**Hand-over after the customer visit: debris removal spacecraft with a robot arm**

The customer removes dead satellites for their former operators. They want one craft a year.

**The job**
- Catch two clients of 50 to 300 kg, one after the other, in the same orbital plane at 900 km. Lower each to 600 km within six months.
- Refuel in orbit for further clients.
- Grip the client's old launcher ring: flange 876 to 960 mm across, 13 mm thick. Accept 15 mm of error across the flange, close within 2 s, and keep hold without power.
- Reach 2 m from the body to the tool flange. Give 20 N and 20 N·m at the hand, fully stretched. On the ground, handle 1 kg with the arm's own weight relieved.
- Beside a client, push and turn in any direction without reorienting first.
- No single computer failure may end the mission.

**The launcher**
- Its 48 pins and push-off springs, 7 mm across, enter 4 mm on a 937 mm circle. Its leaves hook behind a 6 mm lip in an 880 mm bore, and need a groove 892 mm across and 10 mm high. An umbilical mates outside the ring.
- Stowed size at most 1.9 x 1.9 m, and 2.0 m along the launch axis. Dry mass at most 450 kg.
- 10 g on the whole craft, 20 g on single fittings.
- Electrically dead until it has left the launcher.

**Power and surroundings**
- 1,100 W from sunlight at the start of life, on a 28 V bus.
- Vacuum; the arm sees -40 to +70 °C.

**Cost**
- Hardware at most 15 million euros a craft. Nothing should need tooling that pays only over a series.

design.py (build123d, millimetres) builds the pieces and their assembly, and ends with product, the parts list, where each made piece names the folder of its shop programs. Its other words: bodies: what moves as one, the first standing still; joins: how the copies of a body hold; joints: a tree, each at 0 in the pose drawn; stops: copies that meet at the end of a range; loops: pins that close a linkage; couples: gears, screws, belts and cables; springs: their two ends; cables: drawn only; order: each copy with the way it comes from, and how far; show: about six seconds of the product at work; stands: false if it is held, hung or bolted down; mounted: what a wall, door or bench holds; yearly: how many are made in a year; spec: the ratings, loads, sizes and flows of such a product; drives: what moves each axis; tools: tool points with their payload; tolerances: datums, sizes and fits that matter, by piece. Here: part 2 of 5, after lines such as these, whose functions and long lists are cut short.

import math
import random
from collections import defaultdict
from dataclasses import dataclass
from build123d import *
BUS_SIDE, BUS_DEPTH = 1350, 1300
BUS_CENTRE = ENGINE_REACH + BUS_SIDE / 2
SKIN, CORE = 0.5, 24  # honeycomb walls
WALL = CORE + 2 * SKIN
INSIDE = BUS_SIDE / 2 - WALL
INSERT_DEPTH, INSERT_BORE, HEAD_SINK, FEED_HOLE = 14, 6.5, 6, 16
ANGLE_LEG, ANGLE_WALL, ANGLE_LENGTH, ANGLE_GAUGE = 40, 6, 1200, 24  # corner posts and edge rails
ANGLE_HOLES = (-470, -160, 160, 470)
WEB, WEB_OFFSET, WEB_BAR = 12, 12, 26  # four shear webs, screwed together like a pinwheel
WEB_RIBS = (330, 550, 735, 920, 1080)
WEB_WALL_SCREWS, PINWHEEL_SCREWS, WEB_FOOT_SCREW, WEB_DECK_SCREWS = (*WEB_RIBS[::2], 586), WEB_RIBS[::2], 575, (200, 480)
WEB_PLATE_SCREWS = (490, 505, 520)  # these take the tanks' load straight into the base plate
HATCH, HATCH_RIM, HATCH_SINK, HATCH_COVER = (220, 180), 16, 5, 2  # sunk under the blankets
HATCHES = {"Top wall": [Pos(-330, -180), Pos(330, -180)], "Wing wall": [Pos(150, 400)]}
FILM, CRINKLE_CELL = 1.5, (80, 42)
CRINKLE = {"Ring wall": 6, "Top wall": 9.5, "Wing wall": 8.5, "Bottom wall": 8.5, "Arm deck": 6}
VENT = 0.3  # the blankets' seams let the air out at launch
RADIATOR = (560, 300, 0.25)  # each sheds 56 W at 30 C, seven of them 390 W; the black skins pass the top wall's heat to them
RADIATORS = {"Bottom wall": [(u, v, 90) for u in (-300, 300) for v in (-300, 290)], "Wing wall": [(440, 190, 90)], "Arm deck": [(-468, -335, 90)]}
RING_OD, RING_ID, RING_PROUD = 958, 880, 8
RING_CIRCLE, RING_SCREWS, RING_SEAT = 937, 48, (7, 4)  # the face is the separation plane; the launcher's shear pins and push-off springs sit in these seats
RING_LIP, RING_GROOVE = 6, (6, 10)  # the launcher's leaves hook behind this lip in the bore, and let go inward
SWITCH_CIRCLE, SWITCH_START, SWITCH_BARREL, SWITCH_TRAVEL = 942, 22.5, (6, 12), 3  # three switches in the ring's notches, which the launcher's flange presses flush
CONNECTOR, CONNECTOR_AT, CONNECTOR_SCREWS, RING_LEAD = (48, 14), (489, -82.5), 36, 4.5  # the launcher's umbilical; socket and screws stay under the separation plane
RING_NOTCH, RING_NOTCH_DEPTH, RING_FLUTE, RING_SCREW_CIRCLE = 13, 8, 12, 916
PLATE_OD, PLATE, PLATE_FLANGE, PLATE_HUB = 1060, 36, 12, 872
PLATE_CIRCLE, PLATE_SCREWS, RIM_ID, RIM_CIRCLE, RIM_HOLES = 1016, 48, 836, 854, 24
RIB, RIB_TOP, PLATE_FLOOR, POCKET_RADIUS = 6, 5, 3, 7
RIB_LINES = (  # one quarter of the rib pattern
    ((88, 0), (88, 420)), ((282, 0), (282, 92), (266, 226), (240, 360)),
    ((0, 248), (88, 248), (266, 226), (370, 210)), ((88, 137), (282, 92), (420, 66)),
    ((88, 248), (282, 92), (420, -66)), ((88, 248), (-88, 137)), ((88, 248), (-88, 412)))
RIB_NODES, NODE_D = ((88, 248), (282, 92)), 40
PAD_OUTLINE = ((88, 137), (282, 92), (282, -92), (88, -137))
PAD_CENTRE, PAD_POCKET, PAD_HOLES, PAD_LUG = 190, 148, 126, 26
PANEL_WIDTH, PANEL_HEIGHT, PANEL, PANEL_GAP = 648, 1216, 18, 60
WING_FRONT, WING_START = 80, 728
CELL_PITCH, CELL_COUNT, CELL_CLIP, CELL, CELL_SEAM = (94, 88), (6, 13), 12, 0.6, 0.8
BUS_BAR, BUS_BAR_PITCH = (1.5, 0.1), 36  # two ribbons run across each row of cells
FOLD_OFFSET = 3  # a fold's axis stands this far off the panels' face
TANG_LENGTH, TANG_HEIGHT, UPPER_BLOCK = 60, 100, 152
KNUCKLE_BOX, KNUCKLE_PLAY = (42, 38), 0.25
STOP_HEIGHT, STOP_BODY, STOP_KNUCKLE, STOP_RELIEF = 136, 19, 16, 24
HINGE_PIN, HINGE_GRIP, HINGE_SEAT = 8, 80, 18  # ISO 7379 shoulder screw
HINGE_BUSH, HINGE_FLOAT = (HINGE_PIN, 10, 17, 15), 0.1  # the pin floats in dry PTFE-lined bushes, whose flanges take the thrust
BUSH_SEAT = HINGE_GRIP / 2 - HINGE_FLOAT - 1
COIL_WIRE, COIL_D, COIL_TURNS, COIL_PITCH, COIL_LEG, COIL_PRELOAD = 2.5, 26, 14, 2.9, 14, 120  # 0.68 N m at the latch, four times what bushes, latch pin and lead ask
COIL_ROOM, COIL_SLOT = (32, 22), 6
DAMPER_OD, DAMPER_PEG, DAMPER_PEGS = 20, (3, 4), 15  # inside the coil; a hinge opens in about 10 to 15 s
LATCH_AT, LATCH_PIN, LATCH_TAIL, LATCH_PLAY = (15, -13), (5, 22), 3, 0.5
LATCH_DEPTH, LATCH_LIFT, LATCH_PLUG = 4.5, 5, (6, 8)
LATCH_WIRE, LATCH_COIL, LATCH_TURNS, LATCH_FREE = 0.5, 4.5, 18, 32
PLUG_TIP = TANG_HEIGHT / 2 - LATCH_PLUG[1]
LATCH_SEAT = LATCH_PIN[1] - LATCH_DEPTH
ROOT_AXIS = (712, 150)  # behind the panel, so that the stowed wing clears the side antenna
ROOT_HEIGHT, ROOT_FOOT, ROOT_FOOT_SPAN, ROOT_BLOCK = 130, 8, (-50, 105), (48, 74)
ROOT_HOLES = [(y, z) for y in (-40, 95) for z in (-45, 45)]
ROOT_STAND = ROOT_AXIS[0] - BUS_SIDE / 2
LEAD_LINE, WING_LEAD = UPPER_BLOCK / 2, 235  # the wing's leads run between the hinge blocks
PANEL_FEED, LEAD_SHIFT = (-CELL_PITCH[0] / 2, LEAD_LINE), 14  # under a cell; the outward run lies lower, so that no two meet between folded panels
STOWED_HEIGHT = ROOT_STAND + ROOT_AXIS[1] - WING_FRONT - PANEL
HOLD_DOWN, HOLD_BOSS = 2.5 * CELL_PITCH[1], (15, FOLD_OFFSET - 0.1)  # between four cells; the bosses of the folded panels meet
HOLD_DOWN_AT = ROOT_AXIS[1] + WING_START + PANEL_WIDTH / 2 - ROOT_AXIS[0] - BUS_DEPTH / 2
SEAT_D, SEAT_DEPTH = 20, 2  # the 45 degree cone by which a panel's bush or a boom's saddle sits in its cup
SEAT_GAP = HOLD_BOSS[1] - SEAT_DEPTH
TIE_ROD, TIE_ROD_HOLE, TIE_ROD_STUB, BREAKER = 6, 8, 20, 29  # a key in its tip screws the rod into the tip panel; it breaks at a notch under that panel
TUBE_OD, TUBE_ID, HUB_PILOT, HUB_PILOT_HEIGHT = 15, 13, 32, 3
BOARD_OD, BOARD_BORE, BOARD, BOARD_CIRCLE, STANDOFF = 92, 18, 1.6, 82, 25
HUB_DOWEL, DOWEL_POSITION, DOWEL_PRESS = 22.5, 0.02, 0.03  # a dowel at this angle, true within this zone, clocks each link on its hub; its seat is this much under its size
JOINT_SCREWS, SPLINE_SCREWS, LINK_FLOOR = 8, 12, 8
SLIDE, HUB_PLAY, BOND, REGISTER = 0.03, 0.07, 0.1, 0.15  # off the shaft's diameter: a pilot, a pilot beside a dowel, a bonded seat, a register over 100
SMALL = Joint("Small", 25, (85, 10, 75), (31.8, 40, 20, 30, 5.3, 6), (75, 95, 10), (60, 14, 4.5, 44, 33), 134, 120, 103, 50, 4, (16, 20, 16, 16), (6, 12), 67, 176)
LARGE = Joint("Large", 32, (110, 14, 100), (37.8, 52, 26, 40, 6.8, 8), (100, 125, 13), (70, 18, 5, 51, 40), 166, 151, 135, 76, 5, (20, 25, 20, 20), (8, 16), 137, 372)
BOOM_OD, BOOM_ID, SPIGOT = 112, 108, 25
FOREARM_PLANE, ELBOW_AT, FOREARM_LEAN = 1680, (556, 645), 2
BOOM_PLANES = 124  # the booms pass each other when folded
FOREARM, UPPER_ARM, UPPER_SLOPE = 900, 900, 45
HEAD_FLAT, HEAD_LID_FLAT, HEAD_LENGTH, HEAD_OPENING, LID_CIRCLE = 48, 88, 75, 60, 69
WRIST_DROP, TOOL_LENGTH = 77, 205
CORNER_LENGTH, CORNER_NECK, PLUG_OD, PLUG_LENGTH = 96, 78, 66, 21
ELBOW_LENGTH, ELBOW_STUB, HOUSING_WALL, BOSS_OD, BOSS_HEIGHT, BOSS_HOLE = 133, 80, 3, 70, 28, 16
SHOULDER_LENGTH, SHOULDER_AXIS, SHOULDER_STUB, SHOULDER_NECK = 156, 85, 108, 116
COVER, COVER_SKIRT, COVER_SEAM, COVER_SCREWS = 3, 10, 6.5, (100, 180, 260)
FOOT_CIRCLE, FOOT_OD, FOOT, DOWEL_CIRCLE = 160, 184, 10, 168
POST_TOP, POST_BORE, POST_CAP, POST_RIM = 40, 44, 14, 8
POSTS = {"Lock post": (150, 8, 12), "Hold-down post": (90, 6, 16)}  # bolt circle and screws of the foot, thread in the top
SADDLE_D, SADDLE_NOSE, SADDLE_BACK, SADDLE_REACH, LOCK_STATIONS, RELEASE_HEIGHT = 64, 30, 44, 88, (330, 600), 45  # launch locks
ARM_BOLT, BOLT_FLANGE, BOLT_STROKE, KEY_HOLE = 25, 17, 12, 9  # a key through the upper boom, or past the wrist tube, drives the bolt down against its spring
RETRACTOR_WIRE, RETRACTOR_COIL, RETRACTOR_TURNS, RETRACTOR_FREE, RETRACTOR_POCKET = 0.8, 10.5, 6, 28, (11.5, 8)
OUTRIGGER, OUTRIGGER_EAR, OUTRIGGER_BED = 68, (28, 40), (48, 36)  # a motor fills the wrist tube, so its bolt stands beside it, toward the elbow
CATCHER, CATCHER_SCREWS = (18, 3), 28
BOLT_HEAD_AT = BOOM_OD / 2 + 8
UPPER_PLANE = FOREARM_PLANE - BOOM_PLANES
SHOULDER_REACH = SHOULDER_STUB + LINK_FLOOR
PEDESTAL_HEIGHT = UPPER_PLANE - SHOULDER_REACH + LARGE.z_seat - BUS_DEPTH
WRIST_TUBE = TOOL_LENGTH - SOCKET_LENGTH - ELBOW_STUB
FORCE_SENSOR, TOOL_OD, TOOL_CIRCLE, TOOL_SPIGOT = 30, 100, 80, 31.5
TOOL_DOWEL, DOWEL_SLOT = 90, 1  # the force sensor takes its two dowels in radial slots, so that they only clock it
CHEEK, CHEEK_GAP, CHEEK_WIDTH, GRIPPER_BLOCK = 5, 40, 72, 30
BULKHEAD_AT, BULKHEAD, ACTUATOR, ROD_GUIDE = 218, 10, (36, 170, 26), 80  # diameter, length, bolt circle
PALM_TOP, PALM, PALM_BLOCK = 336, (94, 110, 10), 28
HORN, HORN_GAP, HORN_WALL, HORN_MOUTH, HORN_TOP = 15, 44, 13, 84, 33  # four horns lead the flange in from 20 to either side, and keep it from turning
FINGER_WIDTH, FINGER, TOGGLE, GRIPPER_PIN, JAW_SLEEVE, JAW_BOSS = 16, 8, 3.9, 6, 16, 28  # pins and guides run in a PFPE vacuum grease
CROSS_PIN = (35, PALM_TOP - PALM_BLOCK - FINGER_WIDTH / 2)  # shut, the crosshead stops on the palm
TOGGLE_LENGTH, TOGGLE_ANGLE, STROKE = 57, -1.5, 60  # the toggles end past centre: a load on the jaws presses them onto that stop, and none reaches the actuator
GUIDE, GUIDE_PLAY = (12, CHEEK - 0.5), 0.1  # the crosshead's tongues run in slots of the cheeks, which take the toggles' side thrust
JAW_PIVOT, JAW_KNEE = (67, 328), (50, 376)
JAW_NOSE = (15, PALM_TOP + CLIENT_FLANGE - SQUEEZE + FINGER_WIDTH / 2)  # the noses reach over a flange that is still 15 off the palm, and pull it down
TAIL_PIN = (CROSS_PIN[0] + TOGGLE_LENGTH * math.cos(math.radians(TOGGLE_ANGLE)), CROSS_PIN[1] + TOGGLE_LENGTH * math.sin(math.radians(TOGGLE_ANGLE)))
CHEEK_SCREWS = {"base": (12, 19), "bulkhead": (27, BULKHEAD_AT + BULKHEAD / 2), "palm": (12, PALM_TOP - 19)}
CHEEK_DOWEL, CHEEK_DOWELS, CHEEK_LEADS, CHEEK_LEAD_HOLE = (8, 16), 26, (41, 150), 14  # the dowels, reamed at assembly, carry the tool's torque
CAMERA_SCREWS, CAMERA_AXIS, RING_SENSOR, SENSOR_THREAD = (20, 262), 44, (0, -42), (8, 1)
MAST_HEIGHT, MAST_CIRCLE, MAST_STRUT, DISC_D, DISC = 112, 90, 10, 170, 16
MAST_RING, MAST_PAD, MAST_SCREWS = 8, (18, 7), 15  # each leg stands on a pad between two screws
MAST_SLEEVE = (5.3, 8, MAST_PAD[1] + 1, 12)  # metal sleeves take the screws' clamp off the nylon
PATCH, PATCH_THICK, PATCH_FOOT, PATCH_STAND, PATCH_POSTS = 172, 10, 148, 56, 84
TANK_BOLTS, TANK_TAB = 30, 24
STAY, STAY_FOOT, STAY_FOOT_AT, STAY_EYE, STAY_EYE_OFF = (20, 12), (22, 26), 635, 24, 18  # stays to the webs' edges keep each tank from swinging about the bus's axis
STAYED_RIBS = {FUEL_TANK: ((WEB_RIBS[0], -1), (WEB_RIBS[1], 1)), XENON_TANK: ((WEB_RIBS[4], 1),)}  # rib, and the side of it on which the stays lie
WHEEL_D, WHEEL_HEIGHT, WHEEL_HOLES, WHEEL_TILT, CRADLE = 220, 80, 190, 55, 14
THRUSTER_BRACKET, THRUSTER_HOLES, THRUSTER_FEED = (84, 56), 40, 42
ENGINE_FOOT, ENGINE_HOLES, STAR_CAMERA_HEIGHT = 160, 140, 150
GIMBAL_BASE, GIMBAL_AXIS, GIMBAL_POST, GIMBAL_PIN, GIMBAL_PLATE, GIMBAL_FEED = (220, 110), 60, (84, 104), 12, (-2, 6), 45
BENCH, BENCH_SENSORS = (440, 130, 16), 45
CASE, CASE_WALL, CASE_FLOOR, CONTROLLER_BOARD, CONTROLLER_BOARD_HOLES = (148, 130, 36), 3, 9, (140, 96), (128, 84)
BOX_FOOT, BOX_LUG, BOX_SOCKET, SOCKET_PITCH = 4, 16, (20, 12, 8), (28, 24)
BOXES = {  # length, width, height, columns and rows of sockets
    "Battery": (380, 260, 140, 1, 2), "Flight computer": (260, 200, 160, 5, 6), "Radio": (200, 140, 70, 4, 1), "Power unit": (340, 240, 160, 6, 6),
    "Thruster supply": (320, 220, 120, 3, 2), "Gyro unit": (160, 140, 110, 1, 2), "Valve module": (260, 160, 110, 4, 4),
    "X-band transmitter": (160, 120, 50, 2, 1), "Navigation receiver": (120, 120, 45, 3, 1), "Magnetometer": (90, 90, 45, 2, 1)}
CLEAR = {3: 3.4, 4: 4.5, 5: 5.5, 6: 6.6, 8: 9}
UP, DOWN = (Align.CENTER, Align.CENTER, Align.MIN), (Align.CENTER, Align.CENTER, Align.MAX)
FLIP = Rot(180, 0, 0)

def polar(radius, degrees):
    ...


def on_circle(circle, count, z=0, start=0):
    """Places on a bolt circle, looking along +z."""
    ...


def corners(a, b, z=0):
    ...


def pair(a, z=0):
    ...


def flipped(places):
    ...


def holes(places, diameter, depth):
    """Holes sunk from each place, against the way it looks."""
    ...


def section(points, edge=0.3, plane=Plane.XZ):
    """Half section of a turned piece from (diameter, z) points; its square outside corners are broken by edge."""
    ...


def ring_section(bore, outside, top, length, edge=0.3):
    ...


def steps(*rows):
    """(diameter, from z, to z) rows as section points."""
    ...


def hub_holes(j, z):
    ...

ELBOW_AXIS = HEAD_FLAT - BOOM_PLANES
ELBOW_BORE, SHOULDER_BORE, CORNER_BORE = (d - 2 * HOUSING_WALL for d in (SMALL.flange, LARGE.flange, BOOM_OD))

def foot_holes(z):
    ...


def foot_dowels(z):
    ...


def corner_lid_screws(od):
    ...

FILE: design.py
def make_corner_lid():
    rim, top, skirt = CORNER_LENGTH, HEAD_FLAT + BOOM_OD / 2, CORNER_BORE - 0.1
    with BuildPart() as lid:
        revolve(section([(0, top), *steps((BOOM_OD, top, rim), (skirt, rim, rim - COVER_SKIRT), (skirt - 9, rim - COVER_SKIRT, top - COVER)), (0, top - COVER)], 0), Axis.Z)
        fillet(lid.faces().sort_by(Axis.Z)[-1].edges(), 7)
        holes(corner_lid_screws(skirt), 3, 5)
    return lid.part


SPRING_FLOOR = BOLT_HEAD_AT + BOLT_STROKE + RETRACTOR_POCKET[1]


def seat_cone(face):
    """Section points of the cone that stands on this face."""
    return [(SEAT_D, face), (SEAT_D, face + SEAT_GAP), (SEAT_D - 2 * SEAT_DEPTH, face + HOLD_BOSS[1])]


def saddle_blank():
    """As turned; z runs from the boom's axis toward the release nut."""
    shoulder = BOLT_HEAD_AT + BOLT_STROKE
    with BuildPart() as blank:
        revolve(section([*steps((SADDLE_D, SADDLE_BACK, BOLT_HEAD_AT)), (SADDLE_NOSE, SADDLE_REACH), *seat_cone(SADDLE_REACH), *steps(
            (CLEAR[8], SADDLE_REACH + HOLD_BOSS[1], SPRING_FLOOR), (RETRACTOR_POCKET[0], SPRING_FLOOR, shoulder), (BOLT_FLANGE + 1, shoulder, SADDLE_BACK))], 0), Axis.Z)
    return blank.part


def make_lock_saddle():
    """Bonded under a boom, whose axis is y. It holds a launch bolt, which a spring draws back against the boom when the nut opens."""
    with BuildPart() as saddle:
        add(saddle_blank())
        Cylinder(BOOM_OD / 2 + 0.02, 2 * SADDLE_D, rotation=(90, 0, 0), mode=Mode.SUBTRACT)
    return saddle.part


def catcher_screws(z):
    return flipped([Pos(0, y, z) for y in (-CATCHER_SCREWS / 2, CATCHER_SCREWS / 2)])


def make_wrist_saddle():
    """A lock saddle on an outrigger: z is its bolt's axis, which a straight key reaches past the tube."""
    ear, top, near, far = OUTRIGGER_EAR[0] / 2, BOOM_OD / 2, OUTRIGGER - OUTRIGGER_BED[0], OUTRIGGER + OUTRIGGER_BED[1]
    with BuildPart() as saddle:
        with BuildSketch(Plane.XZ) as outline:
            Polygon((-ear, SADDLE_REACH), (-ear, top), (near, top), (near, top / 2 + 2), (far, top / 2 + 2), (far, top), (OUTRIGGER, top + 10), (ear, SADDLE_REACH), align=None)
            fillet(outline.vertices().filter_by(lambda v: (round(v.X), round(v.Y)) == (near, top)), 6.5)
            with Locations((OUTRIGGER, 0)):
                Circle(top + 0.02, mode=Mode.SUBTRACT)
        extrude(amount=OUTRIGGER_EAR[1] / 2, both=True)
        revolve(section([(0, SADDLE_REACH), *seat_cone(SADDLE_REACH), (0, SADDLE_REACH + HOLD_BOSS[1])], 0), Axis.Z)
        for d, floor in ((BOLT_FLANGE + 1, BOLT_HEAD_AT + BOLT_STROKE), (RETRACTOR_POCKET[0], SPRING_FLOOR), (CLEAR[8], SADDLE_REACH + HOLD_BOSS[1])):
            holes([Pos(0, 0, top) * FLIP], d, floor - top)
        holes(catcher_screws(top), 4, 14)
    return saddle.part


def make_bolt_catcher():
    """Stops the wrist saddle's bolt when it flies back; the key passes its hole."""
    with BuildPart() as catcher:
        with BuildSketch():
            RectangleRounded(CATCHER[0], OUTRIGGER_EAR[1], 3)
            Circle(KEY_HOLE / 2, mode=Mode.SUBTRACT)
        extrude(amount=CATCHER[1])
        holes(catcher_screws(0), CLEAR[4], CATCHER[1])
    return catcher.part


def make_retractor_spring():
    with BuildPart() as spring:
        revolve(ring_section(RETRACTOR_COIL - 2 * RETRACTOR_WIRE, RETRACTOR_COIL, SPRING_FLOOR - BOLT_HEAD_AT, SPRING_FLOOR - BOLT_HEAD_AT, 0), Axis.Z)
    return spring.part


# ================================================================ gripper
def tool_holes(z):
    return on_circle(TOOL_CIRCLE, 6, z)


def tool_dowel(z):
    return on_circle(TOOL_CIRCLE, 1, z, TOOL_DOWEL)


def cheek_screws(which, y, x=None):
    """Places on both sides of the gripper, looking outward."""
    x, z = x or CHEEK_SCREWS[which][0], CHEEK_SCREWS[which][1]
    return [Rot(0, 0, turn) * Pos(side * x, y, z) * Rot(-90, 0, 0) for turn in (0, 180) for side in (-1, 1)]


def cheek_seats(which, zero=0):
    """Tapped holes and dowel seats in a block between the cheeks."""
    for x, d, depth in ((None, 4, 11), (CHEEK_DOWELS, CHEEK_DOWEL[0] - DOWEL_PRESS, CHEEK_DOWEL[1] - CHEEK + 3)):
        holes([Pos(0, 0, -zero) * place for place in cheek_screws(which, CHEEK_GAP / 2, x)], d, depth)


def make_force_sensor():
    with BuildPart() as sensor:
        revolve(section(steps((TOOL_OD - 14, 0, 8), (TOOL_OD, 8, FORCE_SENSOR), (TOOL_SPIGOT, FORCE_SENSOR, FORCE_SENSOR - 4), (20, FORCE_SENSOR - 4, 4), (HUB_PILOT, 4, 0)), 0.5), Axis.Z)
        holes(hub_holes(SMALL, FORCE_SENSOR), CLEAR[5], FORCE_SENSOR)
        holes(hub_holes(SMALL, FORCE_SENSOR), 9.5, FORCE_SENSOR - LINK_FLOOR)
        holes(tool_holes(FORCE_SENSOR), 6, 11)
        for z, circle, angle in ((0, SMALL.hub_circle, HUB_DOWEL), (FORCE_SENSOR - LINK_FLOOR, TOOL_CIRCLE, TOOL_DOWEL)):
            with BuildSketch(Plane.XY.offset(z)), PolarLocations(circle / 2, 1, angle):
                SlotCenterToCenter(DOWEL_SLOT, SMALL.dowel[0])
            extrude(amount=LINK_FLOOR, mode=Mode.SUBTRACT)
    return sensor.part


def make_gripper_base():
    with BuildPart() as base:
        Cylinder(TOOL_OD / 2, LINK_FLOOR, align=UP)
        Cylinder((TOOL_SPIGOT - SLIDE) / 2, 3, align=DOWN)
        with BuildSketch():
            RectangleRounded(CHEEK_WIDTH - 4, CHEEK_GAP, 4)
        extrude(amount=GRIPPER_BLOCK)
        holes([Pos(0, 0, GRIPPER_BLOCK)], 20, GRIPPER_BLOCK + 3)
        holes(tool_holes(LINK_FLOOR), CLEAR[6], LINK_FLOOR)
        holes(tool_dowel(LINK_FLOOR), SMALL.dowel[0] - DOWEL_PRESS, LINK_FLOOR)
        cheek_seats("base")
    return base.part


CHEEK_ZERO = Pos(0, -PALM_TOP / 2)


def make_gripper_cheek():
    """Lies in x and y as it stands in the gripper's x and z, about its own middle."""
    edge, ledge, (px, pz) = CHEEK_WIDTH / 2, PALM_TOP - PALM[2], JAW_PIVOT
    half = [(edge, LINK_FLOOR), (edge, pz - 37), (px + 12, pz - 11), (px + 12, pz + 11), (px - 10, pz + 11), (PALM[0] / 2 + 5, ledge)]
    with BuildPart() as cheek:
        with BuildSketch(Plane(CHEEK_ZERO)) as outline:
            Polygon(*half, *[(-x, y) for x, y in half[::-1]], align=None)
            fillet(outline.vertices().filter_by(lambda v: v.Y > LINK_FLOOR + 1), 6)
            with Locations((0, CROSS_PIN[1] - STROKE / 2)):
                SlotCenterToCenter(STROKE + FINGER_WIDTH - 2, GUIDE[0] + GUIDE_PLAY, rotation=90, mode=Mode.SUBTRACT)
        extrude(amount=CHEEK)
        holes([CHEEK_ZERO * Pos(side * x, y, CHEEK) for x, y in CHEEK_SCREWS.values() for side in (-1, 1)], CLEAR[4], CHEEK)
        holes([CHEEK_ZERO * Pos(0, CHEEK_SCREWS[which][1]) * place for which in ("base", "palm") for place in pair(2 * CHEEK_DOWELS, CHEEK)], CHEEK_DOWEL[0], CHEEK)
        holes([CHEEK_ZERO * Pos(0, y, CHEEK) for y in CHEEK_LEADS], CHEEK_LEAD_HOLE, CHEEK)
        holes([CHEEK_ZERO * Pos(0, pz) * place for place in pair(2 * px, CHEEK)], GRIPPER_PIN, CHEEK)
        holes([CHEEK_ZERO * Pos(0, CAMERA_SCREWS[1]) * place for place in pair(2 * CAMERA_SCREWS[0], CHEEK)], 4, CHEEK)
    return cheek.part


def actuator_holes(z):
    return on_circle(ACTUATOR[2], 4, z, 45)


def make_gripper_bulkhead():
    top = BULKHEAD_AT + BULKHEAD
    with BuildPart() as bulkhead:
        with BuildSketch(Plane.XY.offset(BULKHEAD_AT)):
            RectangleRounded(CHEEK_WIDTH, CHEEK_GAP, 2)
            Circle(7, mode=Mode.SUBTRACT)
        extrude(amount=BULKHEAD)
        holes(actuator_holes(top), CLEAR[3], BULKHEAD)
        holes(cheek_screws("bulkhead", CHEEK_GAP / 2), 4, 11)
    return bulkhead.part


def make_gripper_palm():
    """The hard stop that the fingers pull the client's ring onto, between its horns. Its face is z = 0."""
    rim, gap = PALM[0] / 2, HORN_GAP / 2
    with BuildPart() as palm:
        Box(*PALM, align=DOWN)
        with BuildSketch():
            RectangleRounded(CHEEK_WIDTH - 4, CHEEK_GAP, 3)
        extrude(amount=-PALM_BLOCK)
        for end in (-1, 1):
            with BuildSketch(Plane.XZ.offset(end * (PALM[1] - HORN) / 2)):
                Polygon((gap, 0), (rim, 0), (rim, HORN_TOP), (HORN_MOUTH / 2, HORN_TOP), (gap, HORN_WALL), align=None)
                mirror(about=Plane.YZ)
            extrude(amount=HORN / 2, both=True)
        holes([Pos(*RING_SENSOR)], SENSOR_THREAD[0], PALM[2])
        cheek_seats("palm", PALM_TOP)
    return palm.part


def make_crosshead():
    """Lies in x and y as it stands in the gripper's x and z; its boss slides between the cheeks, its tongues in their slots."""
    with BuildPart() as crosshead:
        with BuildSketch():
            SlotCenterToCenter(2 * CROSS_PIN[0], FINGER_WIDTH)
        extrude(amount=FINGER / 2, both=True)
        with BuildSketch():
            RectangleRounded(16, FINGER_WIDTH, 2)
        extrude(amount=CHEEK_GAP / 2 - GUIDE_PLAY, both=True)
        with BuildSketch():
            RectangleRounded(GUIDE[0], FINGER_WIDTH, 2)
        extrude(amount=CHEEK_GAP / 2 + GUIDE[1], both=True)
        holes(pair(2 * CROSS_PIN[0], FINGER / 2), GRIPPER_PIN, FINGER)
        holes([Pos(0, FINGER_WIDTH / 2) * Rot(-90, 0, 0)], 6, FINGER_WIDTH)
    return crosshead.part


def make_toggle_link():
    with BuildPart() as link:
        with BuildSketch(), Locations((TOGGLE_LENGTH / 2, 0)):
            SlotCenterToCenter(TOGGLE_LENGTH, FINGER_WIDTH - 1)
        extrude(amount=TOGGLE)
        holes([Pos(0, 0, TOGGLE), Pos(TOGGLE_LENGTH, 0, TOGGLE)], GRIPPER_PIN, TOGGLE)
    return link.part


def from_pivot(spot):
    return spot[0] - JAW_PIVOT[0], spot[1] - JAW_PIVOT[1]


def make_finger(stock=0):
    """Lies about its pivot, in x and y as it stands in the gripper's x and z; its nose hooks behind the ring's flange. Its bores keep stock until it is hard."""
    with BuildPart() as finger:
        with BuildSketch() as outline:
            with BuildLine():
                FilletPolyline(*map(from_pivot, (TAIL_PIN, JAW_PIVOT, JAW_KNEE, JAW_NOSE)), radius=12)
                offset(amount=FINGER_WIDTH / 2)
            make_face()
            Circle(JAW_BOSS / 2)
            fillet(outline.vertices().filter_by(lambda v: abs(math.hypot(v.X, v.Y) - JAW_BOSS / 2) < 0.01 and abs(v.Y) > 1), 5)
        extrude(amount=FINGER)
        holes([Pos(*from_pivot(TAIL_PIN), FINGER)], GRIPPER_PIN - stock, FINGER)
        holes([Pos(0, 0, FINGER)], JAW_SLEEVE - stock, FINGER)
    return finger.part


def make_jaw_sleeve():
    with BuildPart() as sleeve:
        revolve(ring_section(GRIPPER_PIN, JAW_SLEEVE - SLIDE, CHEEK_GAP / 2 - 0.1, CHEEK_GAP - 0.2), Axis.Z)
    return sleeve.part


ROD_TOP, ROD_FLOOR, GRIPPER_HEATER = CROSS_PIN[1] - FINGER_WIDTH / 2, BULKHEAD_AT - ROD_GUIDE, BULKHEAD_AT - 100 + 15


def make_actuator_case():
    d, length, _ = ACTUATOR
    with BuildPart() as case:
        revolve(section([(0, BULKHEAD_AT - length), *steps((d - 4, BULKHEAD_AT - length, BULKHEAD_AT - 100), (d, BULKHEAD_AT - 100, BULKHEAD_AT), (12.1, BULKHEAD_AT, ROD_FLOOR)), (0, ROD_FLOOR)], 0.5), Axis.Z)
        holes(actuator_holes(BULKHEAD_AT), 3, 8)
    return case.part


def make_actuator_rod():
    with BuildPart() as rod:
        revolve(section([(0, ROD_FLOOR + STROKE), *steps((12, ROD_FLOOR + STROKE, ROD_TOP), (6, ROD_TOP, ROD_TOP + 12)), (0, ROD_TOP + 12)]), Axis.Z)
    return rod.part


def make_wrist_camera():
    """Stands on z = 0 and looks along +y."""
    with BuildPart() as camera:
        Box(2 * CAMERA_SCREWS[0] + 10, 20, 3, align=UP)
        Box(30, 20, CAMERA_AXIS, align=UP)
        with Locations((0, 0, CAMERA_AXIS)):
            Box(30, 44, 30)
        with Locations(Pos(0, 22, CAMERA_AXIS) * Rot(-90, 0, 0)):
            Cylinder(11, 22, align=UP)
        holes(pair(2 * CAMERA_SCREWS[0], 3), CLEAR[4], 3)
    return camera.part


def make_ring_sensor():
    with BuildPart() as sensor:
        Cylinder(SENSOR_THREAD[0] / 2, 30, align=DOWN)
    return sensor.part


# ================================================================ what the walls carry
BUS = Pos(0, 0, BUS_CENTRE)
SIDE_WALL = Pos(0, BUS_DEPTH / 2, BUS_SIDE / 2)
# Each wall's frames (z looks outward from the middle of its outer face), and its size.
WALLS = {
    "Ring wall": ([BUS * Rot(90, 0, 0)], (BUS_SIDE, BUS_SIDE)),
    "Arm deck": ([BUS * Pos(0, BUS_DEPTH, 0) * Rot(-90, 0, 0)], (BUS_SIDE, BUS_SIDE)),
    "Top wall": ([BUS * SIDE_WALL], (BUS_SIDE, BUS_DEPTH - 2 * WALL)),
    "Bottom wall": ([BUS * Rot(0, 180, 0) * SIDE_WALL], (BUS_SIDE, BUS_DEPTH - 2 * WALL)),
    "Wing wall": ([BUS * Rot(0, turn, 0) * SIDE_WALL for turn in (90, 270)], (2 * INSIDE, BUS_DEPTH - 2 * WALL))}
BLANKET_SIZES = {"Ring wall": (BUS_SIDE + 2 * FILM,) * 2, "Arm deck": (BUS_SIDE + 2 * FILM,) * 2, "Wing wall": (BUS_SIDE - 2 * VENT, BUS_DEPTH - 2 * VENT),
                 **dict.fromkeys(("Top wall", "Bottom wall"), (BUS_SIDE + 2 * FILM, BUS_DEPTH - 2 * VENT))}
DECK = WALLS["Arm deck"][0][0]

# The arm as stowed: each joint's frame has z along its output.
SLOPE, ACROSS = Vector(*polar(1, UPPER_SLOPE)).rotate(Axis.X, 90), Vector(*polar(1, UPPER_SLOPE - 90)).rotate(Axis.X, 90)
OUT, DOWNWARD, LEFT = Vector(0, 1, 0), Vector(0, 0, -1), Vector(-1, 0, 0)
DROP, HANDWARD = (v.rotate(Axis.Y, FOREARM_LEAN) for v in (DOWNWARD, LEFT))
ELBOW = Vector(ELBOW_AT[0], UPPER_PLANE, BUS_CENTRE + ELBOW_AT[1])
SHOULDER, WRIST = ELBOW - SLOPE * UPPER_ARM, ELBOW + DROP * FOREARM
YAW = SHOULDER - ACROSS * (SHOULDER_AXIS + SHOULDER_REACH)
ELBOW_BEND = 90 + UPPER_SLOPE + FOREARM_LEAN  # from the straight arm; at 170 the wrist lies beside the shoulder


def frame(origin, z, x):
    return Plane(origin=origin, x_dir=x, z_dir=z).location


ARM = {  # size, frame, turn of the hub from mid-range, range from this pose, link of the housing, link of the hub
    "shoulder yaw": (LARGE, frame(YAW - OUT * SHOULDER_REACH, OUT, ACROSS), 0, [-170, 170], "bus", "shoulder"),
    "shoulder pitch": (LARGE, frame(YAW + ACROSS * SHOULDER_AXIS, ACROSS, -OUT), 90, [-210, 30], "shoulder", "roll housing"),
    "shoulder roll": (LARGE, frame(SHOULDER + SLOPE * SHOULDER_AXIS, SLOPE, -ACROSS), 0, [-170, 170], "roll housing", "upper boom"),
    "elbow": (SMALL, frame(ELBOW - OUT * ELBOW_AXIS, OUT, -SLOPE), ELBOW_BEND - 90, [-15 - ELBOW_BEND, 170 - ELBOW_BEND], "upper boom", "forearm"),
    "wrist roll": (SMALL, frame(WRIST + OUT * BOOM_PLANES - DROP * WRIST_DROP, DROP, OUT), 0, [-170, 170], "forearm", "wrist corner"),
    "wrist pitch": (SMALL, frame(WRIST - OUT * ELBOW_AXIS, OUT, HANDWARD), -90, [-210, 30], "hand", "wrist corner"),
    "tool roll": (SMALL, frame(WRIST + HANDWARD * TOOL_LENGTH, HANDWARD, -DROP), 0, [-170, 170], "hand", "gripper")}
SADDLES = [*[frame(SHOULDER + SLOPE * station, -OUT, ACROSS) for station in LOCK_STATIONS], frame(WRIST + HANDWARD * (ELBOW_STUB + WRIST_TUBE / 2) - DROP * OUTRIGGER, -OUT, DROP)]
PEDESTAL = ARM["shoulder yaw"][1] * Pos(0, 0, LARGE.z_seat - PEDESTAL_HEIGHT)


def on_deck(place):
    return tuple((DECK.inverse() * place).position)[:2]


def box_holes(size):
    return corners(size[0] + BOX_LUG, size[1] - 24)


MAST_LEGS = [Rot(0, 0, 120 * k) * Pos(MAST_CIRCLE / 2, 0) for k in range(3)]
CRADLE_RUN, CRADLE_RISE = polar(WHEEL_HOLES + 30, WHEEL_TILT)

FITTINGS = {  # screw places, thickness of the foot, opening in the blanket (one size: round), hole for a lead
    **{name: (box_holes(size), BOX_FOOT, None, False) for name, size in BOXES.items()},
    "Controller case": (box_holes(CASE), BOX_FOOT, None, False),
    "Torque rod": (corners(440, 44), BOX_FOOT, None, False),
    "Wheel cradle": (pair(CRADLE_RUN + 34), BOX_FOOT, None, False),
    "Antenna mast": ([leg * screw for leg in MAST_LEGS for screw in pair(2 * MAST_SCREWS)], MAST_SLEEVE[2], (MAST_CIRCLE + 2 * MAST_SCREWS + MAST_PAD[0] + 4,), True),
    "Patch stand": (corners(PATCH_FOOT - 20, PATCH_FOOT - 20), BOX_FOOT, (PATCH_FOOT + 6,) * 2, True),
    "Rod antenna": (pair(52), BOX_FOOT, (72,), True),
    "Horizon sensor": (pair(92), BOX_FOOT, (110,), True),
    "Sun sensor": (pair(96), BOX_FOOT, (114,), True),
    "Front sun sensor": (pair(70), BOX_FOOT, (94, 52), True),
    "Helix antenna": (pair(70), BOX_FOOT, (88,), True),
    "Refuelling coupling": (on_circle(76, 4, 0, 45), BOX_FOOT, (98,), True),
    "Xenon coupling": (corners(76, 40), BOX_FOOT, (102, 66), True),
    "Star camera": (corners(84, 84), BOX_FOOT, (108, 108), True),
    "Engine gimbal base": (corners(GIMBAL_BASE[0] - 30, GIMBAL_BASE[1] - 20), BOX_FOOT, (GIMBAL_BASE[0] + 6, ENGINE_FOOT + 10), True),
    "Separation connector": (pair(CONNECTOR_SCREWS), BOX_FOOT, (CONNECTOR[0] + 6, CONNECTOR[1] + 10), False),
    "Fill valve": (pair(46), BOX_FOOT, (66,), True),
    "Umbilical socket": (pair(70), BOX_FOOT, (92, 40), True),
    "Wing socket": (pair(44), BOX_FOOT, (62, 30), True),
    "Thruster bracket": (corners(THRUSTER_BRACKET[0] - 14, THRUSTER_BRACKET[1] - 20), BOX_FOOT, (THRUSTER_BRACKET[0] + 6, THRUSTER_BRACKET[1] + 6), True),
    "Sensor bench": (corners(BENCH[0] - 20, BENCH[1] - 20), BOX_FOOT, (BENCH[0] + 6, BENCH[1] + 6), True),
    **{name: (on_circle(circle, count), BOX_FOOT, (circle + 2 * POST_RIM + 6,), True) for name, (circle, count, _) in POSTS.items()}}
FEEDS = {"Thruster bracket": [Pos(0, THRUSTER_FEED)], "Engine gimbal base": pair(2 * GIMBAL_FEED)}  # holes for leads that lie off a fitting's middle
CONNECTOR_PLACE = (*polar(*CONNECTOR_AT), CONNECTOR_AT[1] + 90)
OUTSIDE = {  # piece, place on the wall, turn
    "Ring wall": [("Front sun sensor", -352, 524, 90), ("Separation connector", *CONNECTOR_PLACE)],
    "Top wall": [("Antenna mast", -28, 51, 0), ("Rod antenna", -47, -97, 0), ("Patch stand", 0, -474, 0), ("Horizon sensor", 450, 478, 45), ("Sun sensor", -600, -548, 90)],
    "Wing wall": [("Helix antenna", -376, -36, 0), ("Refuelling coupling", -36, 240, 0), ("Sun sensor", 570, 545, 0), ("Wing socket", -LEAD_LINE, WING_LEAD - BUS_DEPTH / 2, 0),
                  *[("Hold-down post", u, HOLD_DOWN_AT, 0) for u in (-HOLD_DOWN, HOLD_DOWN)]],
    "Bottom wall": [("Engine gimbal base", -15, 350, 0), *[("Star camera", 70, v, 0) for v in (-400, -280)], ("Umbilical socket", -70, -150, 90),
                    ("Xenon coupling", 70, -160, 0), *[("Fill valve", 70, v, 0) for v in (-80, 0)],
                    *[("Thruster bracket", side * 560, v, 90 + side * (turn - 90)) for side in (-1, 1) for v, turn in ((-50, 45), (-250, -45))]],
    "Arm deck": [("Sensor bench", -220, 420, 0), *[("Thruster bracket", u, -470, -90) for u in (-200, 200)],
                 *[("Lock post", *on_deck(saddle), 0) for saddle in SADDLES]]}
INSIDES = {
    "Ring wall": [],
    "Top wall": [("Gyro unit", 300, -440, 180), ("Torque rod", 320, 20, 0), ("X-band transmitter", -300, -440, 0),
                 ("Navigation receiver", -250, 30, 180), ("Magnetometer", -540, 30, 0),
                 *[("Wheel cradle", side * 300, 300 + rib, 90 + 90 * side) for side in (-1, 1) for rib in (-WHEEL_HOLES / 2, WHEEL_HOLES / 2)]],
    "Bottom wall": [("Thruster supply", -270, -400, 0), ("Valve module", -330, -20, 0), ("Valve module", 270, -440, 0), ("Torque rod", -565, 250, 90),
                    *[("Wheel cradle", side * 330 + rib, 330, 90 * side) for side in (-1, 1) for rib in (-WHEEL_HOLES / 2, WHEEL_HOLES / 2)]],
    "Wing wall": [("Battery", 300, -380, 0), ("Flight computer", 420, 0, 90), ("Radio", 430, 430, 270)],
    "Arm deck": [("Power unit", -440, -400, 90), ("Controller case", 330, -150, 0), ("Torque rod", -420, 310, 90)]}
ROOTS = [Pos(ROOT_AXIS[0], ROOT_AXIS[1], z) * FLIP for z in (0, UPPER_BLOCK)]  # on the right wing, from the middle of the ring face
WEB_FRAMES = [Rot(0, turn, 0) * Pos(0, 0, WEB_OFFSET - WEB / 2) for turn in (0, 90, 180, 270)]
ANGLE_FRAMES = {  # a frame angle runs along its z, with its heel on the axis and its legs along x and y
    "Ring wall": [Rot(0, turn, 0) * frame((INSIDE, WALL, 0), (0, 0, 1), OUT) for turn in (0, 90, 180, 270)],
    "Arm deck": [Rot(0, turn, 0) * frame((INSIDE, BUS_DEPTH - WALL, 0), (0, 0, 1), LEFT) for turn in (0, 90, 180, 270)],
    **{wall: [Rot(0, turn, 0) * frame((INSIDE, BUS_DEPTH / 2, INSIDE), OUT, DOWNWARD) for turn in turns] for wall, turns in (("Top wall", (0, 270)), ("Bottom wall", (90, 180)))}}


def outer_place(u, v, turn):
    return Pos(u, v) * Rot(0, 0, turn)


def inner_place(u, v, turn):
    return Pos(u, v, -WALL) * Rot(0, 0, turn) * FLIP


def angle_holes():
    return [place for z in ANGLE_HOLES for place in (Pos(ANGLE_GAUGE, 0, z) * Rot(90, 0, 0), Pos(0, ANGLE_GAUGE, z) * Rot(0, -90, 0))]


def web_edge_holes():
    return [*[Pos(INSIDE, y, WEB / 2) * Rot(0, 90, 0) for y in WEB_WALL_SCREWS], Pos(WEB_FOOT_SCREW, WALL, WEB / 2) * Rot(90, 0, 0),
            *[Pos(x, BUS_DEPTH - WALL, WEB / 2) * Rot(-90, 0, 0) for x in WEB_DECK_SCREWS]]


def web_plate_holes():
    return [Pos(x, WALL + PLATE_FLANGE, WEB / 2) * Rot(90, 0, 0) for x in WEB_PLATE_SCREWS]


def plate_web_screws(z):
    """In the base plate's frame, which lies like the ring wall's."""
    spots = [(WALLS["Ring wall"][0][0].inverse() * BUS * web * hole).position for web in WEB_FRAMES for hole in web_plate_holes()]
    return [Pos(spot.X, spot.Y, z) for spot in spots]


def plate_holes(z):
    return on_circle(PLATE_CIRCLE, PLATE_SCREWS, z, 180 / PLATE_SCREWS)


def hatch_screws(z):
    length, width = (size - HATCH_RIM for size in HATCH)
    return [Pos(x, y, z) for x in (-length / 2, 0, length / 2) for y in (-width / 2, width / 2)]


def root_screws(x):
    return [Pos(x, y, z) * Rot(0, 90, 0) for y, z in ROOT_HOLES]


def behind(wall_frame, places):
    """Those of the places that lie on this wall's inner face, in its coordinates."""
    local = [(wall_frame.inverse() * place).position for place in places]
    return [Pos(round(p.X, 3), round(p.Y, 3)) for p in local if abs(p.Z + WALL) < 0.01]


def angle_screws(wall_frame, walls=ANGLE_FRAMES):
    return behind(wall_frame, [BUS * angle * hole for wall in walls for angle in ANGLE_FRAMES[wall] for hole in angle_holes()])


def web_screws(wall_frame):
    return behind(wall_frame, [BUS * web * hole for web in WEB_FRAMES for hole in web_edge_holes()])


def wall_holes(wall):
    """Sunk screws through the wall, threaded inserts as (place, size), and plain holes as (place, diameter)."""
    wall_frame = WALLS[wall][0][0]
    sunk, inserts, plain = angle_screws(wall_frame) + web_screws(wall_frame), [], []
    for table, placed in ((OUTSIDE, outer_place), (INSIDES, inner_place)):
        for piece, *where in table[wall]:
            inserts += [(placed(*where) * hole, 5) for hole in FITTINGS[piece][0]]
            if FITTINGS[piece][3]:
                plain += [(placed(*where) * feed, FEED_HOLE) for feed in FEEDS.get(piece, [Pos()])]
    inserts += [(hatch * hole, 4) for hatch in HATCHES.get(wall, ()) for hole in hatch_screws(SKIN - HATCH_SINK)]
    if wall == "Ring wall":
        sunk += plate_holes(0)
        plain += [(Pos(), RING_OD + 2), (outer_place(*CONNECTOR_PLACE), RING_LEAD)]
    if wall == "Arm deck":
        foot = DECK.inverse() * PEDESTAL
        inserts += [(foot * hole, 8) for hole in foot_holes(0)]
        plain += [(foot, BOARD_OD + 16), *zip([foot * hole for hole in foot_dowels(0)], (6, 6.5))]  # the second dowel's insert is slotted
    if wall == "Wing wall":
        inserts += [(wall_frame.inverse() * BUS * root * hole, 5) for root in ROOTS for hole in root_screws(-ROOT_STAND)]
    return sunk, inserts, plain


def blanket_openings(wall):
    """(place, size) of each cut-out; one size is a diameter."""
    openings = [(outer_place(*where), FITTINGS[piece][2]) for piece, *where in OUTSIDE[wall]]
    openings = [(place * Pos(0, 10), (size[0], size[1] + 20)) if size == FITTINGS["Thruster bracket"][2] else (place, size) for place, size in openings]
    if wall == "Ring wall":
        openings.append((Pos(), (RING_OD + 2,)))
    if wall == "Arm deck":
        openings.append((DECK.inverse() * PEDESTAL, (FOOT_OD + 6,)))
    openings += [(outer_place(*where), (RADIATOR[0] + 4, RADIATOR[1] + 4)) for where in RADIATORS.get(wall, ())]
    if wall == "Wing wall":
        middle = ROOT_AXIS[1] - sum(ROOT_FOOT_SPAN) / 2 - BUS_DEPTH / 2
        openings.append((Pos(-UPPER_BLOCK / 2, middle), (UPPER_BLOCK + ROOT_HEIGHT + 6, ROOT_FOOT_SPAN[1] - ROOT_FOOT_SPAN[0] + 6)))
    return openings


# ================================================================ bus structure
def make_wall_skin(wall):
    """One pattern for both faces of a wall."""
    sunk, inserts, plain = wall_holes(wall)
    with BuildPart() as skin:
        with BuildSketch():
            Rectangle(*WALLS[wall][1])
            for place, d in [(hole, 12) for hole in sunk] + [(hole, size + 3) for hole, size in inserts] + [(hole, d + 3) for hole, d in plain]:
                with Locations((place.position.X, place.position.Y)):
                    Circle(d / 2, mode=Mode.SUBTRACT)
            for hatch in HATCHES.get(wall, ()):
                with Locations(hatch):
                    RectangleRounded(HATCH[0] + 4, HATCH[1] + 4, 8, mode=Mode.SUBTRACT)
        extrude(amount=-SKIN)
    return skin.part


def make_wall_core(wall):
    sunk, inserts, plain = wall_holes(wall)
    with BuildPart() as core:
        with Locations((0, 0, -SKIN)):
            Box(*WALLS[wall][1], CORE, align=DOWN)
        for hatch in HATCHES.get(wall, ()):  # a potted frame edges each hatch
            for margin, depth in ((1, HATCH_SINK), (-2 * HATCH_RIM, WALL)):
                with BuildSketch(), Locations(hatch):
                    RectangleRounded(HATCH[0] + margin, HATCH[1] + margin, 6)
                extrude(amount=-depth, mode=Mode.SUBTRACT)
        holes(sunk, INSERT_BORE, WALL)
        holes(sunk, 11, HEAD_SINK)
        for size in {size for _, size in inserts}:
            holes([hole for hole, m in inserts if m == size], size, INSERT_DEPTH + size - 5)
        for d in {d for _, d in plain}:
            holes([hole for hole, across in plain if across == d], d, WALL)
    return core.part


def make_hatch_cover():
    with BuildPart() as cover:
        with BuildSketch():
            RectangleRounded(*HATCH, 6)
        extrude(amount=HATCH_COVER)
        holes(hatch_screws(HATCH_COVER), CLEAR[4], HATCH_COVER)
    return cover.part


def opening_faces(wall):
    with BuildSketch() as openings:
        for place, size in blanket_openings(wall):
            with Locations(place):
                Circle(size[0] / 2) if len(size) == 1 else RectangleRounded(*size, 3)
    return openings.sketch


def crinkled_facets(wall):
    """The blanket's underside as triangles. It lies flat where it is taped down: at its rim and round each opening."""
    (width, height), chance = BLANKET_SIZES[wall], random.Random(len(wall))
    nu, nv = round(width / CRINKLE_CELL[0]), round(height / CRINKLE_CELL[1])
    spot = {(i, j): Vector(width * ((i + chance.uniform(-0.3, 0.3) * (0 < i < nu)) / nu - 0.5), height * ((j + chance.uniform(-0.22, 0.22) * (0 < j < nv)) / nv - 0.5))
            for i in range(nu + 1) for j in range(nv + 1)}
    cells = [((i, j), (i + 1, j), (i + 1, j + 1), (i, j + 1)) for i in range(nu) for j in range(nv)]
    facets = [f for a, b, c, d in cells for f in (((a, b, c), (a, c, d)) if (spot[a] - spot[c]).length < (spot[b] - spot[d]).length else ((a, b, d), (b, c, d)))]
    taped = {(i, j) for i, j in spot if i in (0, nu) or j in (0, nv)}
    for place, size in blanket_openings(wall):
        seen = {key: tuple((place.inverse() * Pos(point)).position)[:2] for key, point in spot.items()}
        for facet in facets:
            rim = [(a[0] + (b[0] - a[0]) * t / 8, a[1] + (b[1] - a[1]) * t / 8) for k in range(3) for a, b in [(seen[facet[k]], seen[facet[k - 1]])] for t in range(8)]
            if any(math.hypot(u, v) < size[0] / 2 + 8 if len(size) == 1 else abs(u) < size[0] / 2 + 8 and abs(v) < size[1] / 2 + 8 for u, v in rim):
                taped.update(facet)
    lifted = {key: point + Vector(0, 0, 0 if key in taped else round(chance.uniform(1, CRINKLE[wall]), 1)) for key, point in spot.items()}
    rim = [(i, 0) for i in range(nu)] + [(nu, j) for j in range(nv)] + [(i, nv) for i in range(nu, 0, -1)] + [(0, j) for j in range(nv, 0, -1)]
    return [[lifted[key] for key in facet] for facet in facets], [lifted[key] for key in rim]


def make_blanket(wall):
    facets, rim = crinkled_facets(wall)
    up = Vector(0, 0, FILM)
    sides = [[a, b, b + up, a + up] for a, b in zip(rim, rim[1:] + rim[:1])]
    with BuildPart() as blanket:
        add(Solid(Shell([Face(Wire.make_polygon(points)) for points in [*[[p + up for p in f] for f in facets], *[f[::-1] for f in facets], *sides]])).fix())
        extrude(opening_faces(wall), 2 * FILM, both=True, mode=Mode.SUBTRACT)
    return blanket.part


def make_radiator_foil():
    with BuildPart() as foil:
        Box(*RADIATOR, align=UP)
    return foil.part


def make_frame_angle():
    with BuildPart() as angle:
        with BuildSketch():
            Rectangle(ANGLE_LEG, ANGLE_WALL, align=Align.MIN)
            Rectangle(ANGLE_WALL, ANGLE_LEG, align=Align.MIN)
        extrude(amount=ANGLE_LENGTH / 2, both=True)
        holes(angle_holes(), 5, ANGLE_WALL)
    return angle.part


def tank_bolts(tank):
    return [Pos(tank[2] + side * TANK_BOLTS, y, WEB) for y in tank[3] for side in (-1, 1)]


def stay_feet(tank):
    """Each stands beside one of the screws that hold the web's edge to its wall."""
    return [Pos(STAY_FOOT_AT, rib + side * (TANK_TAB + STAY[1]) / 2, WEB) for rib, side in STAYED_RIBS[tank]]


def pinwheel_screws():
    return [Pos(WEB_OFFSET, y, WEB) for y in PINWHEEL_SCREWS]


WEB_ROOT = WEB / 2 - WEB_OFFSET


def make_shear_web():
    """A truss from the middle of the bus (x) and from the base plate to the deck (y), notched for the plate and the rails."""
    foot, deck, rail, seat = WALL, BUS_DEPTH - WALL, ANGLE_LEG + 5, WALL + PLATE + 1
    flange, hub, rim = WALL + PLATE_FLANGE, PLATE_HUB / 2 + 10, PLATE_OD / 2 + 10
    stations = [seat + WEB_BAR / 2 + 12, *WEB_RIBS, deck - rail - WEB_BAR / 2 + 8]
    near, far = WEB_ROOT + 36, INSIDE - WEB_BAR
    with BuildPart() as web:
        with BuildSketch() as outline:
            Polygon((WEB_ROOT, seat), (hub, seat), (hub, flange), (rim, flange), (rim, foot), (INSIDE - rail, foot), (INSIDE - rail, foot + rail), (INSIDE, foot + rail),
                    (INSIDE, deck - rail), (INSIDE - rail, deck - rail), (INSIDE - rail, deck), (WEB_ROOT, deck), align=None)
            fillet(outline.vertices().filter_by(lambda v: (round(v.X), round(v.Y)) in ((hub, seat), (rim, flange), (INSIDE - rail, foot + rail), (INSIDE - rail, deck - rail))), 8.5)
        extrude(amount=WEB)
        with BuildSketch() as windows:
            for low, high in zip(stations, stations[1:]):
                low, high = low + WEB_BAR / 2, high - WEB_BAR / 2
                Polygon((near + 30, low), (far, low), (far, high - 8), align=None)
                Polygon((near, low + 8), (far - 30, high), (near, high), align=None)
            fillet(windows.vertices(), 8.5)
        extrude(amount=WEB, mode=Mode.SUBTRACT)
        holes([place for tank in STAYED_RIBS for place in tank_bolts(tank) + stay_feet(tank)], CLEAR[8], WEB)
        holes(pinwheel_screws(), CLEAR[5], WEB)
        holes(web_edge_holes(), 5, 17)
        holes(web_plate_holes(), 6, 19)
        holes([Pos(WEB_ROOT, y, WEB / 2) * Rot(0, -90, 0) for y in PINWHEEL_SCREWS], 5, 12)
    return web.part


def ring_screws(z):
    return on_circle(RING_SCREW_CIRCLE, RING_SCREWS, z)


def switch_seats(z):
    return on_circle(SWITCH_CIRCLE, 3, z, SWITCH_START)


def make_launcher_ring():
    """The half of the separation system that flies, in the ring wall's frame. Milled from a rolled ring, as it is too large for the lathe."""
    with BuildPart() as ring:
        revolve(ring_section(RING_ID, RING_OD, RING_PROUD, RING_PROUD + WALL, 0), Axis.Z)
        with Locations((0, 0, RING_PROUD)), PolarLocations((RING_OD + RING_ID) / 4, RING_SCREWS):
            Box(RING_OD - RING_ID, RING_NOTCH, RING_NOTCH_DEPTH, align=DOWN, mode=Mode.SUBTRACT)
        holes(on_circle(RING_ID - 2, RING_SCREWS, RING_PROUD), RING_FLUTE, RING_PROUD + WALL)
        holes(ring_screws(RING_PROUD), CLEAR[6], RING_PROUD + WALL)
        holes(on_circle(RING_CIRCLE, RING_SCREWS, RING_PROUD, 180 / RING_SCREWS), *RING_SEAT)
        holes(switch_seats(RING_PROUD - RING_NOTCH_DEPTH), SWITCH_BARREL[0], SWITCH_BARREL[1] + 2)
        holes(switch_seats(RING_PROUD), RING_LEAD, RING_PROUD + WALL)
        holes([Pos(0, 0, RING_PROUD - RING_LIP)], RING_ID + 2 * RING_GROOVE[0], RING_GROOVE[1])
    return ring.part


def rib_pockets():
    """The pockets between the ribs of the base plate."""
    quarters = [(sx, sy) for sx in (-1, 1) for sy in (-1, 1)]
    with BuildSketch() as pockets:
        Circle(RIM_ID / 2 - RIB)
        for sx, sy in quarters:
            for line in RIB_LINES:
                for a, b in zip(line, line[1:]):
                    SlotCenterPoint((sx * (a[0] + b[0]) / 2, sy * (a[1] + b[1]) / 2), (sx * b[0], sy * b[1]), RIB, mode=Mode.SUBTRACT)
            with Locations(*[(sx * x, sy * y) for x, y in RIB_NODES]):
                Circle(NODE_D / 2, mode=Mode.SUBTRACT)
        for turn in (0, 180):
            Polygon(*PAD_OUTLINE[::-1], align=None, rotation=turn, mode=Mode.SUBTRACT)
    with BuildSketch() as pads:
        with GridLocations(2 * PAD_CENTRE, 0, 2, 1):
            Rectangle(PAD_POCKET, PAD_POCKET)
            with GridLocations(PAD_HOLES + 10, PAD_HOLES + 10, 2, 2):
                RectangleRounded(PAD_LUG + 6, PAD_LUG + 6, PAD_LUG / 2 - 2, mode=Mode.SUBTRACT)
    cores = [face.outer_wire().offset_2d(-POCKET_RADIUS) for face in [*pockets.faces(), *pads.faces()] if face.area > 900]
    return Sketch([Face(core.offset_2d(POCKET_RADIUS)) for core in cores])


def make_base_plate():
    """Its front is z = 0."""
    with BuildPart() as plate:
        revolve(section([(0, -RIB_TOP), *steps((RIM_ID, -RIB_TOP, 0), (PLATE_OD, 0, -PLATE_FLANGE), (PLATE_HUB, -PLATE_FLANGE, -PLATE)), (0, -PLATE)], 0), Axis.Z)
        extrude(rib_pockets(), PLATE - PLATE_FLOOR, dir=(0, 0, -1), mode=Mode.SUBTRACT)
        holes([Pos(x, 0) * place for x in (-PAD_CENTRE, PAD_CENTRE) for place in corners(PAD_HOLES, PAD_HOLES, -RIB_TOP)], 8, 20)
        holes(on_circle(RIM_CIRCLE, RIM_HOLES), 8, 20)  # for the handling fixture
        holes(ring_screws(0), 6, PLATE_FLANGE)
        holes(plate_holes(0), 5, PLATE_FLANGE)
        holes(plate_web_screws(0), CLEAR[6], PLATE_FLANGE)
        holes(plate_web_screws(0), 11, HEAD_SINK + 0.5)
        holes([outer_place(*CONNECTOR_PLACE), *switch_seats(0)], RING_LEAD, PLATE_FLANGE)
    return plate.part


# ================================================================ wings
def hold_down_holes(z):
    return [Pos(0, y, z) for y in (-HOLD_DOWN, HOLD_DOWN)]


def make_panel_skin():
    with BuildPart() as skin:
        Box(PANEL_WIDTH, PANEL_HEIGHT, SKIN, align=UP)
        holes([Pos(*PANEL_FEED, SKIN)], FEED_HOLE + 3, SKIN)  # for the cells' leads
        holes(hold_down_holes(SKIN), SEAT_D + 1, SKIN)
    return skin.part


def make_panel_core(sides):
    """Notched for the hinge leaves on these sides. Two potted bushes stand out of the skins, and alone bear the tie rods' pull."""
    with BuildPart() as core:
        with BuildSketch():
            Rectangle(PANEL_WIDTH, PANEL_HEIGHT)
            with Locations(*[(side * (PANEL_WIDTH - TANG_LENGTH) / 2, y) for side in sides for y in (0, UPPER_BLOCK)]):
                Rectangle(TANG_LENGTH + 0.2, TANG_HEIGHT + 0.2, mode=Mode.SUBTRACT)
        extrude(amount=PANEL - 2 * SKIN)
        with Locations(*hold_down_holes(-SKIN)):
            Cylinder(SEAT_D / 2, PANEL, align=UP)
            Cylinder(SEAT_D / 2, SEAT_GAP, align=DOWN)
        with Locations(*flipped(hold_down_holes(-SKIN - SEAT_GAP))):
            Cone(SEAT_D / 2, SEAT_D / 2 - SEAT_DEPTH, SEAT_DEPTH, align=UP)
        if len(sides) == 1:  # the tip panel's bushes have a locking thread, which keeps each rod's stub
            holes(hold_down_holes(PANEL), TIE_ROD, 2 * PANEL)
        else:
            with Locations(*hold_down_holes(PANEL - SKIN)):
                Cylinder(HOLD_BOSS[0] / 2, HOLD_BOSS[1], align=UP)
            holes(hold_down_holes(PANEL + HOLD_BOSS[1]), TIE_ROD_HOLE, 2 * PANEL)
        holes([Pos(*PANEL_FEED, PANEL)], FEED_HOLE, PANEL)
    return core.part


def make_cell_sheet():
    """Strings of covered cells, laid edge to edge on a polyimide film that insulates them from the skin."""
    (pu, pv), (nu, nv) = CELL_PITCH, CELL_COUNT
    with BuildPart() as cells:
        with BuildSketch():
            Rectangle(nu * pu, nv * pv)
            with GridLocations(pu, pv, nu + 1, nv + 1):
                RegularPolygon(CELL_CLIP, 4, mode=Mode.SUBTRACT)
        extrude(amount=CELL)
        with Locations((0, 0, CELL)):
            with GridLocations(pu, 0, nu - 1, 1):
                Box(CELL_SEAM, nv * pv, CELL / 2, align=DOWN, mode=Mode.SUBTRACT)
            with GridLocations(0, pv, 1, nv - 1):
                Box(nu * pu, CELL_SEAM, CELL / 2, align=DOWN, mode=Mode.SUBTRACT)
            with GridLocations(0, pv, 1, nv), GridLocations(0, BUS_BAR_PITCH, 1, 2):
                Box(nu * pu, *BUS_BAR, align=DOWN, mode=Mode.SUBTRACT)
    return cells.part


def slab(x, y, z, mode=Mode.ADD):
    """A block between two x, two y and two z."""
    with Locations((sum(x) / 2, sum(y) / 2, sum(z) / 2)):
        Box(*(abs(b - a) for a, b in (x, y, z)), mode=mode)


def tang(edge, way, face):
    """The part of a leaf that is bonded between a panel's skins."""
    slab((edge, edge + way * TANG_LENGTH), (face + SKIN, face + PANEL - SKIN), (-TANG_HEIGHT / 2, TANG_HEIGHT / 2))


def knuckle_box(top):
    with Locations((0, 0, KNUCKLE_PLAY)):
        Box(*KNUCKLE_BOX, top - KNUCKLE_PLAY, align=UP)


def spring_room(top):
    """Bore and seat for a bush, room for half the coil and one of its legs, and holes for the damper's pegs."""
    holes([Pos(0, 0, top)], HINGE_BUSH[1], top)
    holes([Pos(0, 0, top)], HINGE_SEAT, top - BUSH_SEAT)
    holes([FLIP], COIL_ROOM[0], COIL_ROOM[1])
    with BuildSketch() as slot, Locations((-COIL_LEG / 2, (COIL_D + COIL_WIRE - COIL_SLOT) / 2)):
        SlotCenterToCenter(COIL_LEG, COIL_SLOT)
    extrude(slot.sketch, COIL_ROOM[1], mode=Mode.SUBTRACT)
    holes(flipped(pair(DAMPER_PEGS, COIL_ROOM[1])), DAMPER_PEG[0] + 0.1, DAMPER_PEG[1] + 1)


def latch_bore(top):
    """Guides the latch pin and its spring; a set screw plugs it."""
    holes([Pos(*LATCH_AT, top)], LATCH_PIN[0], top)
    holes([Pos(*LATCH_AT, top)], LATCH_PLUG[0], top - PLUG_TIP + 3)
    if top > TANG_HEIGHT / 2:
        holes([Pos(*LATCH_AT, top)], CLEAR[LATCH_PLUG[0]], top - TANG_HEIGHT / 2)


def latch_hole(top):
    """The other leaf's pin drops in when the hinge is open. To fold the wing on the ground, a rod through this hole pushes it back."""
    place = Pos(-LATCH_AT[0], LATCH_AT[1])
    holes([place * FLIP], LATCH_PIN[0] + LATCH_PLAY, LATCH_DEPTH)
    holes([place * FLIP], LATCH_TAIL + 0.1, top)
    holes([place * Pos(0, 0, top)], LATCH_PIN[0] + LATCH_PLAY, top - COIL_ROOM[1])


def make_spring_leaf():
    """The hinge axis is z and its panel lies toward -x. The other leaf is the same piece, turned about y."""
    with BuildPart() as leaf:
        knuckle_box(TANG_HEIGHT / 2)
        tang(-PANEL_GAP / 2, -1, FOLD_OFFSET)
        slab((-PANEL_GAP / 2, 0), (FOLD_OFFSET + SKIN, KNUCKLE_BOX[1] / 2), (KNUCKLE_PLAY, TANG_HEIGHT / 2))
        spring_room(TANG_HEIGHT / 2)
        latch_bore(TANG_HEIGHT / 2)
        latch_hole(TANG_HEIGHT / 2)
    return leaf.part


def make_stop_leaf():
    """Its end face (x = 0) stops the panel when open, its front (y = 0) when folded."""
    back = FOLD_OFFSET + PANEL - SKIN
    with BuildPart() as leaf:
        slab((-STOP_BODY, 0), (0, back), (-STOP_HEIGHT / 2, STOP_HEIGHT / 2))
        slab((-PANEL_GAP / 2, -STOP_BODY), (FOLD_OFFSET + SKIN, back), (-TANG_HEIGHT / 2, TANG_HEIGHT / 2))
        tang(-PANEL_GAP / 2, -1, FOLD_OFFSET)
        holes([Pos(0, 0, STOP_HEIGHT / 2)], STOP_RELIEF, STOP_HEIGHT / 2 - BUSH_SEAT)
        holes([Pos(0, 0, HINGE_FLOAT + 1)], STOP_RELIEF, STOP_HEIGHT)
        with Locations((0, 0, HINGE_FLOAT + 1)):
            Box(STOP_KNUCKLE, STOP_KNUCKLE, BUSH_SEAT - HINGE_FLOAT - 1, align=UP)
        holes([Pos(0, 0, STOP_HEIGHT / 2)], HINGE_BUSH[1], STOP_HEIGHT)
    return leaf.part


def make_root_bracket():
    top = ROOT_HEIGHT / 2
    with BuildPart() as bracket:
        knuckle_box(top)
        slab((-ROOT_STAND, ROOT_FOOT - ROOT_STAND), ROOT_FOOT_SPAN, (-top, top))
        slab((-ROOT_STAND, 0), (-KNUCKLE_BOX[1] / 2, KNUCKLE_BOX[1] / 2), (KNUCKLE_PLAY, top))
        spring_room(top)
        latch_bore(top)
        holes(root_screws(ROOT_FOOT - ROOT_STAND), CLEAR[5], ROOT_FOOT)
    return bracket.part


def make_root_leaf():
    """Drawn like the bracket, and turned about y to fit. Its heel stops on the bracket's foot."""
    top, edge = ROOT_HEIGHT / 2, ROOT_AXIS[0] - WING_START
    with BuildPart() as leaf:
        knuckle_box(top)
        slab((edge, KNUCKLE_BOX[0] / 2), (0, ROOT_BLOCK[0]), (KNUCKLE_PLAY, top))
        slab((edge, ROOT_STAND - ROOT_FOOT), ROOT_BLOCK, (-top, top))
        tang(edge, -1, STOWED_HEIGHT - ROOT_STAND)
        spring_room(top)
        latch_hole(top)
    return leaf.part


def make_latch_pin():
    """Its tail guides the spring, and meets the plug when the pin is pushed back."""
    tail = PLUG_TIP - LATCH_LIFT
    with BuildPart() as pin:
        revolve(section([(0, -LATCH_DEPTH), *steps((LATCH_PIN[0] - 0.05, -LATCH_DEPTH, LATCH_SEAT), (LATCH_TAIL, LATCH_SEAT, tail)), (0, tail)]), Axis.Z)
    return pin.part


def make_latch_spring():
    length = PLUG_TIP - LATCH_SEAT
    with BuildPart() as spring:
        revolve(ring_section(LATCH_COIL - 2 * LATCH_WIRE, LATCH_COIL, length, length, 0), Axis.Z)
    return spring.part


def make_damper_half(outer):
    """The case, or the rotor that runs in it. Each has two pegs in its leaf, and the hinge pin passes through both."""
    bore, end = HINGE_PIN + 0.1, COIL_ROOM[1] - (0 if outer else 2 * KNUCKLE_PLAY)
    rows = [(DAMPER_OD, end, -16), (12.1, -16, -6), (bore, -6, end)] if outer else [(DAMPER_OD, end, 16.1), (12, 16.1, 6.1), (bore, 6.1, end)]
    with BuildPart() as half:
        revolve(section(steps(*rows)), Axis.Z)
        with Locations(*pair(DAMPER_PEGS, end)):
            Cylinder(DAMPER_PEG[0] / 2, DAMPER_PEG[1], align=UP)
    return half.part
